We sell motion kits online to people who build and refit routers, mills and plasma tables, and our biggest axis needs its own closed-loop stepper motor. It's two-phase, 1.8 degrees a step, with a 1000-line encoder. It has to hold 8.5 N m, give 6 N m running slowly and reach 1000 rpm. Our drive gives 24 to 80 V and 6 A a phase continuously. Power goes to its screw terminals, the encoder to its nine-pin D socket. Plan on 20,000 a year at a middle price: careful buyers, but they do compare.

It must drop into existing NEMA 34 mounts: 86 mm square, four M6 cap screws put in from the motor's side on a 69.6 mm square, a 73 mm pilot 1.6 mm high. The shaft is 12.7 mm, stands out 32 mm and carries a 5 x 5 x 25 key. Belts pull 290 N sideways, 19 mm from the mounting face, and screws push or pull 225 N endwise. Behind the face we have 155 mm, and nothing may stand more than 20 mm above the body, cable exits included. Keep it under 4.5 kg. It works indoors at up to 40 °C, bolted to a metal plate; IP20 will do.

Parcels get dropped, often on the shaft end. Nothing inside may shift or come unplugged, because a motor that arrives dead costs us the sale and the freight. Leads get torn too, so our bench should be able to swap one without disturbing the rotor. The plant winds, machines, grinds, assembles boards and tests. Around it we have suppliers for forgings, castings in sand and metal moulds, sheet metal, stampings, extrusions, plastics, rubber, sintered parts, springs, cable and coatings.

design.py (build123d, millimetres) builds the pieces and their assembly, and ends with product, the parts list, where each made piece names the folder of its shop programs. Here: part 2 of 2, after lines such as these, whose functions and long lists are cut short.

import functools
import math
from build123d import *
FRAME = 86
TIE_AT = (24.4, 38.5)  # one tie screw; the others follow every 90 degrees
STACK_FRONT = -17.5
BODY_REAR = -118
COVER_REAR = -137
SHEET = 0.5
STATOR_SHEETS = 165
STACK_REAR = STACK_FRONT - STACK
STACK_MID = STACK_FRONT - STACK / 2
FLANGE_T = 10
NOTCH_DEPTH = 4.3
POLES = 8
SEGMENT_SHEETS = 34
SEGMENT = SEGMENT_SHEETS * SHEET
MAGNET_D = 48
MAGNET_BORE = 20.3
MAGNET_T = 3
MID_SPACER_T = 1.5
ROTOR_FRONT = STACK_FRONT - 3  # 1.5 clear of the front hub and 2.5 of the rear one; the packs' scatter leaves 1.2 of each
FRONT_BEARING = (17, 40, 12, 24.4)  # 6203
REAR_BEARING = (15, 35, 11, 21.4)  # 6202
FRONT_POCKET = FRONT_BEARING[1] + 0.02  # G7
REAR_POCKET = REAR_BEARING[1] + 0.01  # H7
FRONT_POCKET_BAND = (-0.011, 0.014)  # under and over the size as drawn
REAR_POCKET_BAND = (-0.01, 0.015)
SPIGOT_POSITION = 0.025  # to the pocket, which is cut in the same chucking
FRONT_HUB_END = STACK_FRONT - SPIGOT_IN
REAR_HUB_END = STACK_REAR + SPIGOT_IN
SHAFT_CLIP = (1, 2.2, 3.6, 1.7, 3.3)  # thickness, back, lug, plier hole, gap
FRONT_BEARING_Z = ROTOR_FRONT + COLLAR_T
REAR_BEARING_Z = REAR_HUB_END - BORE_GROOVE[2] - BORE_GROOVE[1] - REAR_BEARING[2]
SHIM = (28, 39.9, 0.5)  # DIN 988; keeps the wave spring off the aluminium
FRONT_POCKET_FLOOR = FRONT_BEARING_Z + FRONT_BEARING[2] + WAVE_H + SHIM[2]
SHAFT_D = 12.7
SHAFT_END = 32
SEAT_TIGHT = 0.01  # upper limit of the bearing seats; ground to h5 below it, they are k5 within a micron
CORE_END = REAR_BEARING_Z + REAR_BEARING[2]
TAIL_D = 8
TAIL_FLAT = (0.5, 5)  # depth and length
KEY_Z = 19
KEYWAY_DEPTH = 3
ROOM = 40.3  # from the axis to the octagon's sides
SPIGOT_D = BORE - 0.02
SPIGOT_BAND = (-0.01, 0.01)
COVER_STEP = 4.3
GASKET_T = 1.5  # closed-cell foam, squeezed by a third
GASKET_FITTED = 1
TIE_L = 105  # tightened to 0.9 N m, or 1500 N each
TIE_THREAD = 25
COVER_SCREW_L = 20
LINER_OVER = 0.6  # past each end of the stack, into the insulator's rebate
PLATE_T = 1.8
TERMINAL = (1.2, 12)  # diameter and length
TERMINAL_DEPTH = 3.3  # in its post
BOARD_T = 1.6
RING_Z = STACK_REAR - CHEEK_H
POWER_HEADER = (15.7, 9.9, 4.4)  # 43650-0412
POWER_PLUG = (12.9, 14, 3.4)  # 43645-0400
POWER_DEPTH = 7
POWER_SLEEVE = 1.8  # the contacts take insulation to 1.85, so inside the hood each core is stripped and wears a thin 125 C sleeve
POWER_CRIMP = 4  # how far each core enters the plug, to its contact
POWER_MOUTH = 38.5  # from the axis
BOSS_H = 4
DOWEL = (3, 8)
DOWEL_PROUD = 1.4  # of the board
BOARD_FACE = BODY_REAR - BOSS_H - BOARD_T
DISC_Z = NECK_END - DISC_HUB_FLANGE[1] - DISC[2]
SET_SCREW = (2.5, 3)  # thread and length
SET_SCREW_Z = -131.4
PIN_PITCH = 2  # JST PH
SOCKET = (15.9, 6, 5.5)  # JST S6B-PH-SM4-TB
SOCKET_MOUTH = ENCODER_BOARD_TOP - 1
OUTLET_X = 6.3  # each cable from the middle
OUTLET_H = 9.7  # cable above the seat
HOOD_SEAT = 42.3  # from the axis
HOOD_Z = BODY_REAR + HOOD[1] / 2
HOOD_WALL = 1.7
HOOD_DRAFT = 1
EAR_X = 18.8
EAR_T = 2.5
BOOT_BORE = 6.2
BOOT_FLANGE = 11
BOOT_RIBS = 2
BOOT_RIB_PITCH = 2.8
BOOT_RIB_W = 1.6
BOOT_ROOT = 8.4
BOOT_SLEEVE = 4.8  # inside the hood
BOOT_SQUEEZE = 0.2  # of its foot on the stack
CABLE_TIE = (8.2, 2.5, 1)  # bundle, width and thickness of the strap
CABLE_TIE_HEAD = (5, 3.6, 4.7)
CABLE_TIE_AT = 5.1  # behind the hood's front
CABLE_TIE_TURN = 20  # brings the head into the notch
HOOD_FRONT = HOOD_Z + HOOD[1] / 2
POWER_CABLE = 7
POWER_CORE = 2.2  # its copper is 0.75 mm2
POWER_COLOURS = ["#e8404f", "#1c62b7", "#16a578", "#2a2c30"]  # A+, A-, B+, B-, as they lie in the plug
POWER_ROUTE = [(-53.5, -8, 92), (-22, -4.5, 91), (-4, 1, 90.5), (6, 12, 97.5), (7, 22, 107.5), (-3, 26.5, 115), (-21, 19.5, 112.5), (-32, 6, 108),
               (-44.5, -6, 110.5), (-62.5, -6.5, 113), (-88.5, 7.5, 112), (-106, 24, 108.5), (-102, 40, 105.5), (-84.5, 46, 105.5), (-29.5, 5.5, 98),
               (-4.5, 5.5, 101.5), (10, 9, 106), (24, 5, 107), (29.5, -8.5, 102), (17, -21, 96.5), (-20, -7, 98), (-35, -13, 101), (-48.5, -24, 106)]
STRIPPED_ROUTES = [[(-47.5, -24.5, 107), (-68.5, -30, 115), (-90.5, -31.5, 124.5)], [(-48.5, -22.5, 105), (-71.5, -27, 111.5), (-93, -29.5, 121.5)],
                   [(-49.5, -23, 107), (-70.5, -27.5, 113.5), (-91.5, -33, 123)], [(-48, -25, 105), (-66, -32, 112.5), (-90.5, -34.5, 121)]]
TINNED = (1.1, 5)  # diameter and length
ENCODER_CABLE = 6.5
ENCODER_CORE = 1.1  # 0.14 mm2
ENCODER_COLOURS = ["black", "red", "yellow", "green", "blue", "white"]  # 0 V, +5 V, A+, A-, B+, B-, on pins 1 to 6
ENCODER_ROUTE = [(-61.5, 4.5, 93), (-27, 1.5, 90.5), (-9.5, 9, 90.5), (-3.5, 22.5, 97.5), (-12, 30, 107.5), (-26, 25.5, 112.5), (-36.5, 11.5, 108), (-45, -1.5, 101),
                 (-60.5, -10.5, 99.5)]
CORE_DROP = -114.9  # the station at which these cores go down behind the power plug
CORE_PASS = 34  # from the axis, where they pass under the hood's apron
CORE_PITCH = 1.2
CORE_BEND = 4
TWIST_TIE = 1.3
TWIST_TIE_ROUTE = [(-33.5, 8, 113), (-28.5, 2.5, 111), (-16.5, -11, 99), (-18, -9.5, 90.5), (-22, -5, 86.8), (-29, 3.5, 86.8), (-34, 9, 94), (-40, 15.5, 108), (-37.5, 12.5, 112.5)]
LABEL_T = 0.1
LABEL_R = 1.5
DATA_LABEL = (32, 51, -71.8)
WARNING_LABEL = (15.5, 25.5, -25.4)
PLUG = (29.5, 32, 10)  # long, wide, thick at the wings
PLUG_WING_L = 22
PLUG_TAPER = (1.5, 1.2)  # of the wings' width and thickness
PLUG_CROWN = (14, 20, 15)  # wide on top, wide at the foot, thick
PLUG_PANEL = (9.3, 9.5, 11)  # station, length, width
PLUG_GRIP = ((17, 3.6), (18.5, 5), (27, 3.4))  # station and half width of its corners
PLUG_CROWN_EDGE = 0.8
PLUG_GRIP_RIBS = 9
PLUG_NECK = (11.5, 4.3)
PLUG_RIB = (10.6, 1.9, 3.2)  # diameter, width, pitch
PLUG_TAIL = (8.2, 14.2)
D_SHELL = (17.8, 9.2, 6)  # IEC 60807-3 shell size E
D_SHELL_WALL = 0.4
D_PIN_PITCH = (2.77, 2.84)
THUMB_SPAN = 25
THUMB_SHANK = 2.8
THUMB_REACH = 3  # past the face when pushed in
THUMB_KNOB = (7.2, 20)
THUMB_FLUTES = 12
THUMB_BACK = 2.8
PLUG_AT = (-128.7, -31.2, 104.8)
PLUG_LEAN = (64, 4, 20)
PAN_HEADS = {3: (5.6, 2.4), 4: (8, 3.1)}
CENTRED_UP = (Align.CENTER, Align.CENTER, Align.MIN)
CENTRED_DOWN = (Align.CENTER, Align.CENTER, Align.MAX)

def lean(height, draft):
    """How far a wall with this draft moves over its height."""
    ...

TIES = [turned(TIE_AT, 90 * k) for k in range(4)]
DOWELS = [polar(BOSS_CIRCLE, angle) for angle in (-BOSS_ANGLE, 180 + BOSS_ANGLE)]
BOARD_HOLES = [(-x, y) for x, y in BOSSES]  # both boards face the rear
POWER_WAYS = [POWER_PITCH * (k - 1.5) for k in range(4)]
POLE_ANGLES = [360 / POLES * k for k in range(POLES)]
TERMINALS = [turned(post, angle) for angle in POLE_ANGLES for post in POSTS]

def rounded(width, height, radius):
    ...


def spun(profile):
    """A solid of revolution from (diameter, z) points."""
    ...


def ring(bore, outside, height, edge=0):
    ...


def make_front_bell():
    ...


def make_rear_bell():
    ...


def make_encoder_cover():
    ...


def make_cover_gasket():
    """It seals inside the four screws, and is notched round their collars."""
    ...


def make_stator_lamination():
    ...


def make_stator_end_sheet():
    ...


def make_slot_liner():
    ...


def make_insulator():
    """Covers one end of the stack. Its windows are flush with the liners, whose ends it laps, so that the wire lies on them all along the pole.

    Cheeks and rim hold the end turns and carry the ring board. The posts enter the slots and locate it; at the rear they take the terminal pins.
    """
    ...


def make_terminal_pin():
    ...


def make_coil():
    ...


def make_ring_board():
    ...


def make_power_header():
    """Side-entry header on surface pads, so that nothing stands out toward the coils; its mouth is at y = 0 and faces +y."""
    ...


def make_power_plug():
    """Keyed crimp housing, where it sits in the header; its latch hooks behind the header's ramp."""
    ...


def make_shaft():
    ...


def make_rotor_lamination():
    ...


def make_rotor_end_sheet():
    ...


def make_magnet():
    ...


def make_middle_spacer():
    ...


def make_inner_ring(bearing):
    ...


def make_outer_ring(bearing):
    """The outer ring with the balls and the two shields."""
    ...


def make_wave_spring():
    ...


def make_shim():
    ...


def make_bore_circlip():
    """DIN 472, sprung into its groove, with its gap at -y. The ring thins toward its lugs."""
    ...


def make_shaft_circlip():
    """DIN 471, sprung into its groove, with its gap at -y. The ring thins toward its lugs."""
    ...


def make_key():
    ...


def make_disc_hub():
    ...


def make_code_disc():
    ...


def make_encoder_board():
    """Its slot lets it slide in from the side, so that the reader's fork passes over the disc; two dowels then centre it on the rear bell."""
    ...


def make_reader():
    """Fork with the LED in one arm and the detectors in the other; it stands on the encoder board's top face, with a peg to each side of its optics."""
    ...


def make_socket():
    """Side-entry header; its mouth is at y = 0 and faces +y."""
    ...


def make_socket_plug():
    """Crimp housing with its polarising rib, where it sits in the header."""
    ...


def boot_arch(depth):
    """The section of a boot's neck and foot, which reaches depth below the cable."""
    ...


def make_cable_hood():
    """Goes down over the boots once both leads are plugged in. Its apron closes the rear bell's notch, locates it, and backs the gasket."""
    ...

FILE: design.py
@functools.cache
def make_cable_boot():
    """Stands in an arch of the hood's wall, whose outer face is at z = 0, with its foot on the stack; inside, a cable tie draws its sleeve tight on the jacket."""
    wall = HOOD_WALL + 0.1
    outside = [(BOOT_ROOT, -wall - BOOT_SLEEVE), (BOOT_ROOT, -wall - 2), (BOOT_FLANGE, -wall - 0.6), (BOOT_FLANGE, -wall),
               (BOOT_ROOT, -wall), (BOOT_ROOT, 0), (BOOT_FLANGE, 0)]
    for k in range(BOOT_RIBS + 1):
        rib_d, z = BOOT_FLANGE - 0.6 * k, k * BOOT_RIB_PITCH + BOOT_RIB_W
        outside += [(rib_d, z)]
        if k < BOOT_RIBS:
            outside += [(BOOT_ROOT, z), (BOOT_ROOT, z + BOOT_RIB_PITCH - BOOT_RIB_W), (rib_d - 0.6, z + BOOT_RIB_PITCH - BOOT_RIB_W)]
    with BuildPart() as boot:
        add(spun([(0, outside[0][1]), *outside, (0, outside[-1][1])]))
        extrude(boot_arch(HOOD_SEAT + OUTLET_H - FRAME / 2 + BOOT_SQUEEZE), amount=wall, dir=(0, 0, -1))
        Hole(BOOT_BORE / 2)
    return boot.part


def make_cable_tie():
    """Drawn closed round z, with its tail cut off."""
    bundle, width, thick = CABLE_TIE
    r = bundle / 2
    with BuildPart() as tie:
        with BuildSketch():
            for size, mode in ((r + thick, Mode.ADD), (r, Mode.SUBTRACT)):
                Circle(size, mode=mode)
                Rectangle(size, size, align=Align.MAX, mode=mode)
        extrude(amount=width / 2, both=True)
        with Locations((-r - thick / 2, -r, 0)):
            Box(*CABLE_TIE_HEAD, align=(Align.CENTER, Align.MAX, Align.CENTER))
    return tie.part


def make_label(label):
    """Left blank."""
    with BuildPart() as film:
        extrude(rounded(label[0], label[1], LABEL_R), amount=LABEL_T)
    return film.part


# D-sub plug: the hood's face is at x = 0, the cable leaves toward +x

def make_plug_hood():
    length, width, thick = PLUG
    top_w, foot_w, crown = PLUG_CROWN
    rib_d, rib_w, rib_pitch = PLUG_RIB
    with BuildPart() as hood:
        for x, less in ((0, (0, 0)), (PLUG_WING_L, (0, 0)), (length, PLUG_TAPER)):
            with BuildSketch(Plane.YZ.offset(x)):
                RectangleRounded(width - 2 * less[0], thick - 2 * less[1], 1)
        loft(ruled=True)
        with BuildSketch(Plane.YZ):
            Polygon((foot_w / 2, thick / 2), (top_w / 2, crown / 2), (-top_w / 2, crown / 2), (-foot_w / 2, thick / 2), (-foot_w / 2 + 1.5, 0),
                    (-foot_w / 2, -thick / 2), (-top_w / 2, -crown / 2), (top_w / 2, -crown / 2), (foot_w / 2, -thick / 2), (foot_w / 2 - 1.5, 0), align=None)
        extrude(amount=length + 0.5)
        for side in (0, -1):
            chamfer(hood.edges().filter_by(Axis.Y).group_by(Axis.Z)[side], PLUG_CROWN_EDGE)
        for face in (Plane.XY.offset(crown / 2), Plane.XY.rotated((180, 0, 0)).offset(crown / 2)):
            with BuildSketch(face):
                with Locations((PLUG_PANEL[0], 0)):
                    RectangleRounded(*PLUG_PANEL[1:], 1)
                Polygon(*[(x, -y) for x, y in PLUG_GRIP], *reversed(PLUG_GRIP), align=None)
                with Locations(((PLUG_GRIP[0][0] + PLUG_GRIP[-1][0]) / 2, 0)), GridLocations(1, 0, PLUG_GRIP_RIBS, 1):
                    Rectangle(0.5, top_w, mode=Mode.SUBTRACT)
            extrude(amount=-0.4, mode=Mode.SUBTRACT)
        with BuildSketch(Plane.YZ.offset(length)):
            Circle(PLUG_NECK[0] / 2)
        extrude(amount=PLUG_NECK[1])
        with BuildSketch(Plane.YZ.offset(length)):
            Circle(PLUG_TAIL[0] / 2)
        extrude(amount=PLUG_TAIL[1])
        for k in range(1, 4):
            with Locations(Location((length + PLUG_NECK[1] + k * rib_pitch - rib_w, 0, 0), (0, 90, 0))):
                add(ring(ENCODER_CABLE, rib_d, rib_w, 0.4))
        with BuildSketch(Plane.YZ.offset(length + PLUG_TAIL[1])):
            Circle(ENCODER_CABLE / 2)
        extrude(amount=-PLUG_TAIL[1] / 2, mode=Mode.SUBTRACT)
        with BuildSketch(Plane.YZ):
            with GridLocations(THUMB_SPAN, 0, 2, 1):
                Circle(THUMB_SHANK / 2 + 0.05)
        extrude(amount=length, mode=Mode.SUBTRACT)
    return hood.part


def d_outline(inset):
    width, height, _ = D_SHELL
    with BuildSketch(Plane.YZ) as outline:
        Trapezoid(width + 1 - 2 * inset, height - 2 * inset, 80)
        fillet(outline.vertices(), 2.6 - inset)
    return outline.sketch


def make_plug_shell():
    """The D-shaped shell with its nine pins."""
    with BuildPart() as shell:
        extrude(d_outline(0), amount=D_SHELL[2], dir=(-1, 0, 0))
        extrude(Pos(-D_SHELL_WALL, 0, 0) * d_outline(D_SHELL_WALL), amount=D_SHELL[2], dir=(-1, 0, 0), mode=Mode.SUBTRACT)
        with BuildSketch(Plane.YZ):
            for count, side in ((5, -1), (4, 1)):
                with Locations((0, side * D_PIN_PITCH[1] / 2)), GridLocations(D_PIN_PITCH[0], 0, count, 1):
                    Circle(0.5)
        extrude(amount=1 - D_SHELL[2])
    return shell.part


def make_thumbscrew():
    """A 4-40 UNC jack screw under a fluted knob, which begins at z = 0."""
    knob_d, knob_l = THUMB_KNOB
    tip = -PLUG[0] - THUMB_REACH
    with BuildPart() as screw:
        add(spun([(0, tip), (THUMB_SHANK, tip), (THUMB_SHANK, 0), (knob_d - 2.4, 0), (knob_d, 1.5), (knob_d, knob_l - 0.5), (knob_d - 1, knob_l), (0, knob_l)]))
        with BuildSketch():
            with PolarLocations(knob_d / 2, THUMB_FLUTES):
                Circle(0.45)
        extrude(amount=knob_l, mode=Mode.SUBTRACT)
    return screw.part


# Standard screws

def make_pan_screw(d, length):
    """ISO 7045, with a cross recess."""
    head_d, head_h = PAN_HEADS[d]
    with BuildPart() as screw:
        Cylinder(head_d / 2, head_h, align=CENTRED_UP)
        fillet(screw.edges().sort_by(Axis.Z)[-1], head_h * 0.55)
        Cylinder(d / 2, length, align=CENTRED_DOWN)
        chamfer(screw.edges().sort_by(Axis.Z)[0], d / 10)
        for plane in (Plane.XZ, Plane.YZ):
            with BuildSketch(plane):
                Polygon((-d / 6, head_h / 4), (d / 6, head_h / 4), (d * 0.55, head_h), (-d * 0.55, head_h), align=None)
            extrude(amount=d / 8, both=True, mode=Mode.SUBTRACT)
    return screw.part


def make_dowel():
    """ISO 2338."""
    d, length = DOWEL
    with BuildPart() as dowel:
        Cylinder(d / 2, length, align=CENTRED_UP)
        chamfer(dowel.edges().filter_by(GeomType.CIRCLE), d / 10)
    return dowel.part


def make_set_screw():
    """ISO 4026."""
    d, length = SET_SCREW
    with BuildPart() as screw:
        Cylinder(d / 2, length, align=CENTRED_DOWN)
        chamfer(screw.edges().sort_by(Axis.Z)[0], 0.3)
        with BuildSketch():
            RegularPolygon(0.65, 6, major_radius=False)
        extrude(amount=-1.2, mode=Mode.SUBTRACT)
    return screw.part


if __name__ == "__main__":
    motor = Plane((0, 0, FRAME / 2), x_dir=(0, 1, 0), z_dir=(1, 0, 0)).location
    rotor = motor * Rot(0, 0, 90)  # the key faces -y
    rearward = Rot(0, 180, 0)

    def on_axis(z, frame=motor):
        return frame * Pos(0, 0, z)

    # From the front: north, magnet, south, spacer, south, magnet, north. The south packs are turned over, and each magnet's north face is its +z.
    packs, pack_pitch = [], [SEGMENT + gap for gap in (MAGNET_T, MID_SPACER_T, MAGNET_T)]
    for k, south in enumerate((False, True, True, False)):
        front_face = on_axis(ROTOR_FRONT - sum(pack_pitch[:k]), rotor)
        packs.append(front_face * rearward if south else front_face * Pos(0, 0, -SEGMENT))
    magnet_places = [packs[0] * Pos(0, 0, -MAGNET_T), packs[2] * Pos(0, 0, SEGMENT)]

    ring_board = on_axis(RING_Z) * rearward
    power_header = ring_board * Pos(0, POWER_MOUTH, BOARD_T)
    rear_insulator = on_axis(STACK_REAR) * rearward
    board = on_axis(BODY_REAR - BOSS_H) * rearward
    board_top = board * Pos(0, 0, BOARD_T)
    header = board_top * Pos(-OUTLET_X, SOCKET_MOUTH, 0)
    hood = motor * Location((0, HOOD_SEAT, HOOD_Z), (-90, 0, 0))
    near_side = motor * Plane((-FRAME / 2, 0, 0), x_dir=(0, 0, 1), z_dir=(-1, 0, 0)).location
    plug = Location(PLUG_AT) * Rot(0, 0, PLUG_LEAN[2]) * Rot(0, PLUG_LEAN[1], 0) * Rot(PLUG_LEAN[0], 0, 0)
    boot_z = HOOD_FRONT - lean(OUTLET_H, HOOD_DRAFT) + 0.05

    stator_lamination, rotor_lamination, liner, coil = make_stator_lamination(), make_rotor_lamination(), make_slot_liner(), make_coil()
    insulator, magnet, boot, thumbscrew = make_insulator(), make_magnet(), make_cable_boot(), make_thumbscrew()
    tie_screw, cover_screw = make_pan_screw(3, TIE_L), make_pan_screw(4, COVER_SCREW_L)
    short_screw, cable_tie = make_pan_screw(3, 6), make_cable_tie()
    rotor_end_sheet, terminal_pin, dowel = make_rotor_end_sheet(), make_terminal_pin(), make_dowel()

    assembly = Compound(children=[
        motor * make_front_bell(),  # Front bell-1
        motor * make_rear_bell(),  # Rear bell-1
        motor * make_encoder_cover(),  # Encoder cover-1
        on_axis(BODY_REAR - (GASKET_T + GASKET_FITTED) / 2) * make_cover_gasket(),  # Cover gasket-1
        *[on_axis(STACK_REAR + k * SHEET) * stator_lamination for k in range(STATOR_SHEETS - 1)],  # Stator lamination
        on_axis(STACK_FRONT - SHEET) * make_stator_end_sheet(),  # Stator end sheet-1
        *[on_axis(STACK_REAR - LINER_OVER) * Rot(0, 0, angle) * liner for angle in POLE_ANGLES],  # Slot liner
        on_axis(STACK_FRONT) * insulator,  # Insulator-1
        rear_insulator * insulator,  # Insulator-2
        *[rear_insulator * Pos(x, y, PLATE_T - TERMINAL_DEPTH) * terminal_pin for x, y in TERMINALS],  # Terminal pin
        *[on_axis(STACK_MID) * Rot(0, 0, 180 - angle) * coil for angle in POLE_ANGLES],  # Coil
        ring_board * make_ring_board(),  # Ring board-1
        power_header * make_power_header(),  # Power header-1
        power_header * make_power_plug(),  # Power plug-1
        rotor * make_shaft(),  # Shaft-1
        *[pack * Pos(0, 0, k * SHEET) * rotor_lamination for pack in packs for k in range(SEGMENT_SHEETS - 1)],  # Rotor lamination
        *[pack * Pos(0, 0, SEGMENT - SHEET) * rotor_end_sheet for pack in packs],  # Rotor end sheet
        *[place * magnet for place in magnet_places],  # Magnet
        packs[1] * Pos(0, 0, SEGMENT) * make_middle_spacer(),  # Middle spacer-1
        on_axis(FRONT_BEARING_Z) * make_inner_ring(FRONT_BEARING),  # Front inner ring-1
        on_axis(FRONT_BEARING_Z) * make_outer_ring(FRONT_BEARING),  # Front outer ring-1
        on_axis(REAR_BEARING_Z) * make_inner_ring(REAR_BEARING),  # Rear inner ring-1
        on_axis(REAR_BEARING_Z) * make_outer_ring(REAR_BEARING),  # Rear outer ring-1
        on_axis(CORE_END) * make_bore_circlip(),  # Bore circlip-1
        on_axis(REAR_BEARING_Z - SHAFT_CLIP[0], rotor) * make_shaft_circlip(),  # Shaft circlip-1
        on_axis(FRONT_BEARING_Z + FRONT_BEARING[2]) * make_wave_spring(),  # Wave spring-1
        on_axis(FRONT_POCKET_FLOOR - SHIM[2]) * make_shim(),  # Shim-1
        rotor * Plane((0, SHAFT_D / 2 - KEYWAY_DEPTH, KEY_Z), x_dir=(0, 0, 1), z_dir=(0, 1, 0)).location * make_key(),  # Key-1
        rotor * make_disc_hub(),  # Disc hub-1
        on_axis(DISC_Z, rotor) * make_code_disc(),  # Code disc-1
        rotor * Location((0, TAIL_D / 2 - TAIL_FLAT[0] + SET_SCREW[1], SET_SCREW_Z), (-90, 0, 0)) * make_set_screw(),  # Set screw-1
        board * make_encoder_board(),  # Encoder board-1
        board_top * make_reader(),  # Reader-1
        header * make_socket(),  # Socket-1
        header * make_socket_plug(),  # Socket plug-1
        *[board_top * Pos(x, y, 0) * short_screw for x, y in BOARD_HOLES],  # Board screw
        *[board_top * Pos(x, y, DOWEL_PROUD - DOWEL[1]) * dowel for x, y in DOWELS],  # Dowel
        *[motor * Pos(x, y, -NOTCH_DEPTH) * Rot(0, 0, 20) * tie_screw for x, y in TIES],  # Tie screw
        *[motor * Pos(x, y, COVER_REAR + COVER_STEP) * rearward * cover_screw for x, y in TIES],  # Cover screw
        hood * make_cable_hood(),  # Cable hood-1
        *[motor * Pos(side * OUTLET_X, HOOD_SEAT + OUTLET_H, boot_z) * boot for side in (-1, 1)],  # Cable boot
        *[motor * Pos(side * OUTLET_X, HOOD_SEAT + OUTLET_H, boot_z - CABLE_TIE_AT) * Rot(0, 0, CABLE_TIE_TURN) * cable_tie for side in (-1, 1)],  # Cable tie
        *[hood * Pos(side * EAR_X, 0, EAR_T) * short_screw for side in (-1, 1)],  # Hood screw
        near_side * Pos(DATA_LABEL[2], 0, 0) * make_label(DATA_LABEL),  # Data label-1
        near_side * Pos(WARNING_LABEL[2], 1, 0) * make_label(WARNING_LABEL),  # Warning label-1
        plug * make_plug_hood(),  # Plug hood-1
        plug * make_plug_shell(),  # Plug shell-1
        plug * Location((PLUG[0], -THUMB_SPAN / 2, 0), (0, 90, 0)) * thumbscrew,  # Thumbscrew-1
        plug * Location((PLUG[0] + THUMB_BACK, THUMB_SPAN / 2, 0), (0, 90, 0)) * thumbscrew,  # Thumbscrew-2
    ])

    def copies(name, count):
        return [f"{name}-{k + 1}" for k in range(count)]

    def made(folder, material, finish, **more):
        return {"folder": folder, "material": material, "finish": finish, **more}

    def bought(name, material, finish, grams, **more):
        return {"bought": name, "material": material, "finish": finish, "grams": grams, **more}

    def bell_fits(joint, hub_end, pocket, band, clocking):
        """A bell seats on its joint face and is centred by its spigot, which runs true to the bearing pocket."""
        return {"datums": [[(ROOM + FRAME / 2) / 2, 0, joint], pocket, clocking],
                "features": [{"at": [SPIGOT_D / 2, 0, (joint + hub_end) / 2], "size": list(SPIGOT_BAND), "position": SPIGOT_POSITION}, {"at": pocket, "size": list(band)}]}

    def put(names, way, travel):
        return {"put": [names] if isinstance(names, str) else names, "from": way, "travel": travel}

    def stacked(group, sheets, way):
        """The progressive die builds a pack, one sheet a stroke from the end sheet on, and it leaves the die as one part."""
        return {"group": group, "steps": [{"put": sheets[-1:]}, *[put(sheet, way, 1) for sheet in reversed(sheets[:-1])]]}

    front, rear, up, near = [1, 0, 0], [-1, 0, 0], [0, 0, 1], [0, -1, 0]
    stator_stack = [*copies("Stator lamination", STATOR_SHEETS - 1), "Stator end sheet-1"]
    rotor_sheets, pegged = copies("Rotor lamination", 4 * (SEGMENT_SHEETS - 1)), SEGMENT_SHEETS - 1
    segments = [[*rotor_sheets[k * pegged:(k + 1) * pegged], end] for k, end in enumerate(copies("Rotor end sheet", 4))]
    rotor_stack, terminal_pins = sum(segments, []), copies("Terminal pin", 2 * POLES)
    coils, liners = copies("Coil", POLES), copies("Slot liner", POLES)
    front_bearing, rear_bearing = ({"bought": f"ball bearing {number}-2Z C3, {bore} x {outside} x {width}", "material": "steel", "finish": "bright steel"}
                                   for number, (bore, outside, width, _) in ((6203, FRONT_BEARING), (6202, REAR_BEARING)))
    d_sub = "moulded D-sub DE-9 male plug with 4-40 thumbscrews, on 6-core shielded cable"

    def cable(d, finish, points, ways=None):
        """Runs evenly through its points; ways gives its direction at some of them."""
        points, through = [Vector(point) for point in points], []
        for k, point in enumerate(points):
            legs = [(b - a).normalized() for a, b in zip(points[max(k - 1, 0):], points[max(k, 1):k + 2])]
            through.append(["stator", list(point), list(Vector((ways or {}).get(k, sum(legs, Vector()))).normalized())])
        return {"d": d, "finish": finish, "through": through}

    down = [0, 0, -1]
    outlet_z, pass_z = FRAME / 2 + HOOD_SEAT + OUTLET_H, FRAME / 2 + CORE_PASS
    power_x, power_z = RING_Z - BOARD_T - POWER_HEADER[2] / 2, FRAME / 2 + POWER_MOUTH + POWER_PLUG[1] - POWER_DEPTH
    jacket_x, boot_end = boot_z - CABLE_TIE_AT - CABLE_TIE[1] / 2, boot_z + BOOT_RIBS * BOOT_RIB_PITCH + BOOT_RIB_W
    socket_x, drop_z = BOARD_FACE - SOCKET[2] / 2, power_z + CORE_PITCH
    plug_tail = [(plug * Pos(PLUG[0] + PLUG_TAIL[1] * share, 0, 0)).position for share in (1, 0.5)]
    cables = [
        cable(POWER_CABLE, "black rubber", [(jacket_x, -OUTLET_X, outlet_z), (boot_end, -OUTLET_X, outlet_z), *POWER_ROUTE], {1: front}),
        cable(ENCODER_CABLE, "black rubber", [(jacket_x, OUTLET_X, outlet_z), (boot_end, OUTLET_X, outlet_z), *ENCODER_ROUTE, *plug_tail],
              {1: front, len(ENCODER_ROUTE) + 2: plug_tail[1] - plug_tail[0]}),
        cable(TWIST_TIE, "black plastic", [*TWIST_TIE_ROUTE, TWIST_TIE_ROUTE[0]]),
    ]
    for colour, y, route in zip(POWER_COLOURS, POWER_WAYS, STRIPPED_ROUTES):
        tip = Vector(route[-1])
        cables += [
            cable(POWER_SLEEVE, f"{colour} plastic", [(jacket_x, y / 2 - OUTLET_X, outlet_z), (power_x, y, power_z), (power_x, y, power_z - POWER_CRIMP)], {0: rear, 1: down}),
            cable(POWER_CORE, f"{colour} plastic", route),
            cable(TINNED[0], "tin", [tip, tip + (tip - Vector(route[-2])).normalized() * TINNED[1]]),
        ]
    for pin, colour in enumerate(ENCODER_COLOURS):
        y, plug_y = OUTLET_X + CORE_PITCH * (pin - 2.5), OUTLET_X + PIN_PITCH * (pin - 2.5)
        cables.append(cable(ENCODER_CORE, f"{colour} plastic", [
            (jacket_x, OUTLET_X + 0.8 * (pin - 2.5), outlet_z), (CORE_DROP, y, drop_z), (CORE_DROP, y, pass_z + CORE_BEND), (CORE_DROP - CORE_BEND, y, pass_z),
            (socket_x, plug_y, pass_z - 2 * CORE_BEND), (socket_x, plug_y, FRAME / 2 + SOCKET_MOUTH)], dict(enumerate([rear, down, down, rear, down]))))

    product = {
        "name": "NEMA 34 closed-loop hybrid stepper motor, 8.5 N m, with 1000-line encoder",
        "yearly": 20000,
        "pieces": {
            # The flange face and the pilot's side are turned after painting and stay bright
            "Front bell": made("front_bell", "aluminium A380", "black paint"),
            "Rear bell": made("rear_bell", "aluminium A380", "black paint"),
            "Encoder cover": made("encoder_cover", "aluminium A380", "black paint"),
            "Cover gasket": made("cover_gasket", "foam", "black rubber"),
            "Stator lamination": made("stator_lamination", "electrical steel M400-50A", "black paint"),
            "Stator end sheet": made("stator_end_sheet", "electrical steel M400-50A", "black paint"),
            "Slot liner": made("slot_liner", "PET", "white plastic"),
            "Insulator": made("insulator", "PA6-GF30 V0", "white plastic"),
            # Enamelled wire, trickle-varnished on the stator
            "Coil": made("coil", "copper", "copper", flexible=True),
            "Ring board": made("ring_board", "FR4", "green plastic"),
            "Shaft": made("shaft", "stainless steel 303", "stainless steel"),
            "Rotor lamination": made("rotor_lamination", "electrical steel M400-50A", "steel"),
            "Rotor end sheet": made("rotor_end_sheet", "electrical steel M400-50A", "steel"),
            "Middle spacer": made("middle_spacer", "aluminium 5052-H32", "aluminium"),
            "Disc hub": made("disc_hub", "aluminium 6061-T6", "aluminium"),
            "Encoder board": made("encoder_board", "FR4", "green plastic"),
            "Cable hood": made("cable_hood", "PA6-GF30", "black plastic"),
            "Cable boot": made("cable_boot", "rubber NBR", "black rubber"),
            "Data label": made("data_label", "PET", "white plastic"),
            "Warning label": made("warning_label", "PET", "white plastic"),
            "Magnet": bought(f"ring magnet {MAGNET_D} x {MAGNET_BORE} x {MAGNET_T}, oriented along, supplied unmagnetised, neodymium N35SH", "neodymium", "nickel", 33),
            # Clearance C3, since the press fit and the warm stainless shaft widen the inner rings
            "Front inner ring": front_bearing,
            "Front outer ring": front_bearing,
            "Rear inner ring": rear_bearing,
            "Rear outer ring": rear_bearing,
            "Bore circlip": bought("bore circlip DIN 472 35 x 1.5, groove 37 x 1.6", "spring steel", "blackened spring steel", 3.3),
            "Shaft circlip": bought("shaft circlip DIN 471 15 x 1, groove 14.3 x 1.1", "spring steel", "blackened spring steel", 0.7),
            "Wave spring": bought("wave spring washer for bearing 6203, 39.6 x 33.2 x 0.5, 70 N", "spring steel", "bright steel", 1.4, flexible=True),
            "Shim": bought("shim ring 28 x 40 x 0.5, steel, DIN 988", "steel", "bright steel", 2.5),
            "Terminal pin": bought(f"terminal pin {TERMINAL[0]} x {TERMINAL[1]} with knurled foot, tin-plated brass, 10 A", "brass", "tin", 0.11),
            "Power header": bought("Micro-Fit 3.0 header 43650-0412, 4 ways, side entry, surface mount, 8.5 A, 105 C", "PA6", "black plastic", 1.1),
            "Power plug": bought("Micro-Fit 3.0 crimp plug 43645-0400, 4 ways, keyed and latched, 8.5 A, 105 C", "PA6", "black plastic", 1),
            "Dowel": {"bought": f"ISO2338 {DOWEL[0]}x{DOWEL[1]}"},
            "Key": bought("parallel key DIN6885 A 5 x 5 x 25, steel C45", "steel C45", "bright steel", 4.7),
            "Code disc": bought("glass code disc 25.4 x 0.6, 1000 lines", "glass", "clear", 0.6),
            "Reader": bought("optical encoder module with two locating pegs, 2 channels, 360 lines an inch, 5 V 20 mA", "PC", "black plastic", 1.2),
            "Socket": bought("JST PH header S6B-PH-SM4-TB, 6 ways, 2 A", "PA6", "white plastic", 0.6),
            "Socket plug": bought("JST PH crimp plug PHR-6, 6 ways, 2 A", "PA6", "white plastic", 0.4),
            "Set screw": {"bought": f"ISO4026 M{SET_SCREW[0]}x{SET_SCREW[1]} with locking patch"},
            "Board screw": {"bought": "ISO7045 M3x6 with locking patch"},
            "Tie screw": bought(f"long pan head screw M3 x {TIE_L}, cross recess, 8.8, zinc plated, with locking patch", "steel", "zinc steel", 6,
                                threads=[{"male": True, "d": 3, "pitch": 0.5, "from": [0, 0, TIE_THREAD - TIE_L], "to": [0, 0, -TIE_L]}]),
            "Cover screw": {"bought": f"ISO7045 M4x{COVER_SCREW_L} with locking patch", "finish": "blackened steel"},
            "Hood screw": {"bought": "ISO7045 M3x6 with locking patch", "finish": "blackened steel"},
            "Cable tie": bought("cable tie 2.5 x 100, heat-stabilised nylon, 80 N", "PA6", "white plastic", 0.2, flexible=True),
            "Plug hood": bought(d_sub, "PVC", "black plastic", 17),
            "Plug shell": bought(d_sub, "steel", "nickel", 1.5),
            "Thumbscrew": bought(d_sub, "steel", "black plastic", 2.5),
        },
        # These sizes centre the rotor in the stator.
        "tolerances": {
            "Front bell": bell_fits(STACK_FRONT, FRONT_HUB_END, [FRONT_POCKET / 2, 0, FRONT_BEARING_Z + FRONT_BEARING[2] / 2], FRONT_POCKET_BAND, [*TIE_AT, -FLANGE_T]),
            "Rear bell": bell_fits(STACK_REAR, REAR_HUB_END, [REAR_POCKET / 2, 0, REAR_BEARING_Z + REAR_BEARING[2] / 2], REAR_POCKET_BAND, [*DOWELS[0], BODY_REAR]),
            "Shaft": {"features": [{"at": [(bearing[0] + SEAT_TIGHT) / 2, 0, z + bearing[2] / 2], "size": "h5"}
                                   for bearing, z in ((FRONT_BEARING, FRONT_BEARING_Z), (REAR_BEARING, REAR_BEARING_Z))]},
        },
        "bodies": {
            "stator": ["Front bell-1"],
            "rotor": ["Shaft-1", *rotor_stack, *copies("Magnet", 2), "Middle spacer-1", "Front inner ring-1", "Rear inner ring-1", "Shaft circlip-1",
                      "Key-1", "Disc hub-1", "Code disc-1", "Set screw-1"],
        },

        "joins": [
            *[[a, b, "crimp"] for pack in (stator_stack, *segments) for a, b in zip(pack, pack[1:])],  # clinched by their pegs, in the die
            *[[sheet, "Shaft-1", "press"] for sheet in rotor_stack],
            ["Magnet-1", segments[0][0], "glue"],
            ["Magnet-1", segments[1][0], "glue"],
            ["Magnet-2", segments[2][-1], "glue"],
            ["Magnet-2", segments[3][-1], "glue"],
            ["Middle spacer-1", segments[1][-1], "glue"],
            *[[pin, "Insulator-2", "press"] for pin in terminal_pins],
            *[[pin, other, "solder"] for k, pin in enumerate(terminal_pins) for other in (coils[k // 2], "Ring board-1")],
            ["Power header-1", "Ring board-1", "solder"],
            ["Power plug-1", "Power header-1", "snap"],
            ["Front inner ring-1", "Shaft-1", "press"],
            ["Rear inner ring-1", "Shaft-1", "press"],
            ["Bore circlip-1", "Rear bell-1", "snap"],
            ["Shaft circlip-1", "Shaft-1", "snap"],
            ["Dowel-1", "Rear bell-1", "press"],
            ["Dowel-2", "Rear bell-1", "press"],
            ["Key-1", "Shaft-1", "press"],
            ["Code disc-1", "Disc hub-1", "glue"],
            ["Reader-1", "Encoder board-1", "solder"],
            ["Socket-1", "Encoder board-1", "solder"],
            ["Socket plug-1", "Socket-1", "press"],  # held by its contacts and a friction lock
            ["Cable tie-1", "Cable boot-1", "tie"],
            ["Cable tie-2", "Cable boot-2", "tie"],
            # Each label sticks to all the sheets that it covers
            ["Data label-1", "Stator lamination-57", "glue"],
            ["Warning label-1", "Stator lamination-150", "glue"],
        ],
        "joints": [{"name": "shaft", "type": "hinge", "on": "stator", "moves": "rotor", "at": [0, 0, FRAME / 2], "axis": front}],
        # All eight coils act on all four segments. At 6 A in both phases they hold 8.5 N m when warm; 6 N m is for slow running,
        # and at 1000 rpm about 1.2 N m is left on 48 V and 2 N m on 80 V
        "drives": [{"joint": "shaft", "by": ["Coil-1", "Magnet-1"], "rated": 6, "peak": 8.5, "speed": 6000}],
        # The payload is the rated side load of 290 N on the shaft
        "tools": [{"on": "Shaft-1", "at": [KEY_Z, 0, FRAME / 2], "payload_kg": 29}],
        # Both rails come from a closed-loop drive in its own cabinet (24 to 80 V DC, 8 A peak); a stop button cuts that drive's supply.
        # Motor rail: two chopped phases of 6 A, by the four-core power cable and its 8.5 A plug to the ring board, the terminal pins and the coils (0.5 ohm a phase in all).
        # Encoder rail: 5 V, 100 mA at most, by the D-sub plug and the six-core cable to the encoder board, whose AM26C31 drives the A and B pairs back.
        # The drive limits both currents. The body is earthed through the bare flange face.
        "cables": cables,
        "order": [
            stacked("stator pack", stator_stack, rear),
            *[stacked(f"rotor pack {k + 1}", pack, way) for k, (pack, way) in enumerate(zip(segments, (rear, front, front, rear)))],
            {"group": "ring", "steps": [{"put": ["Ring board-1"]}, put("Power header-1", rear, 10)]},
            # The winder wraps each coil's ends round its two pins. They are dip-soldered, and the coils are trickle-varnished and cured.
            # The bore, the end faces and the pins' tips stay bare, and the board with its open header is soldered on last.
            {"group": "stator", "steps": [
                {"put": ["@stator pack"]},
                put(liners, front, 90),
                put("Insulator-1", front, 10),
                put("Insulator-2", rear, 10),
                put(terminal_pins, rear, 15),
                {"put": coils, "in_place": "wound"},
                put("@ring", rear, 10)]},
            # The teeth are ground and washed while the magnets are dead. Before its bearing goes on, the bare rotor is magnetised
            # in two close, opposed coils, which makes both its ends north and its middle south.
            {"group": "rotor", "steps": [
                {"put": ["Shaft-1"]},
                *[put(name, rear, 120) for name in ("@rotor pack 1", "Magnet-1", "@rotor pack 2", "Middle spacer-1", "@rotor pack 3", "Magnet-2", "@rotor pack 4")],
                put(["Front inner ring-1", "Front outer ring-1"], front, 55)]},
            {"group": "disc", "steps": [{"put": ["Disc hub-1"]}, put("Code disc-1", rear, 10)]},
            {"group": "encoder", "steps": [{"put": ["Encoder board-1"]}, put(["Reader-1", "Socket-1"], rear, 10)]},
            # Each lead comes finished and tested, with its boot tied on its jacket and its plug crimped on.
            *[{"group": lead, "steps": [{"put": [f"Cable boot-{k}"]}, {"put": [f"Cable tie-{k}"], "in_place": "tied"}]} for k, lead in ((1, "power lead"), (2, "encoder lead"))],
            {"put": ["Rear bell-1"]},
            put(["Rear inner ring-1", "Rear outer ring-1"], front, 20),
            put("Bore circlip-1", front, 10),
            put("@rotor", front, 40),  # pressed home while a sleeve backs the rear inner ring
            put("Shaft circlip-1", rear, 25),
            put("@stator", front, 150),  # on a guided slide, with the shaft between centres, since the magnets pull it aside
            put("Wave spring-1", front, 45),
            put("Shim-1", front, 45),
            put("Front bell-1", front, 55),
            put(copies("Tie screw", 4), front, 115),
            put("@disc", rear, 15),
            put("Set screw-1", near, 10),
            put("@encoder", near, 70),
            put(copies("Dowel", 2), rear, 15),
            put(copies("Board screw", 3), rear, 15),
            put("Power plug-1", up, 20),
            put("@power lead", up, 10),
            put("Socket plug-1", up, 10),
            put("@encoder lead", up, 10),
            put("Cable hood-1", up, 25),
            put(copies("Hood screw", 2), up, 20),
            put("Cover gasket-1", rear, 20),
            put("Encoder cover-1", rear, 20),
            put(copies("Cover screw", 4), rear, 25),
            put("Key-1", near, 10),
            put(["Data label-1", "Warning label-1"], near, 5),
            put(["Plug hood-1", "Plug shell-1", *copies("Thumbscrew", 2)], near, 40),
        ],
        "stands": False,  # it lies steady on its side, but works bolted on by its flange
        "mounted": ["Front bell-1"],
        "show": [
            {"move": {"shaft": 90}, "seconds": 0.8},
            {"move": {"shaft": 180}, "seconds": 0.8},
            {"move": {"shaft": 900}, "seconds": 2.2},
            {"move": {"shaft": 0}, "seconds": 2.2},
        ],
        "spec": {
            "grams": 3800,
            "mates": [["Front bell-1", "NEMA 34"]],
            "volts": 48,
            "watts": 32,
            "ip": 20,
            "loads": [{"on": "Shaft-1", "newtons": 290, "way": down, "at": [KEY_Z, 0, FRAME / 2]},
                      {"on": "Shaft-1", "newtons": 225, "way": rear, "at": [SHAFT_END, 0, FRAME / 2]},
                      {"joint": "shaft", "newton_metres": 8.5}],
        },
    }
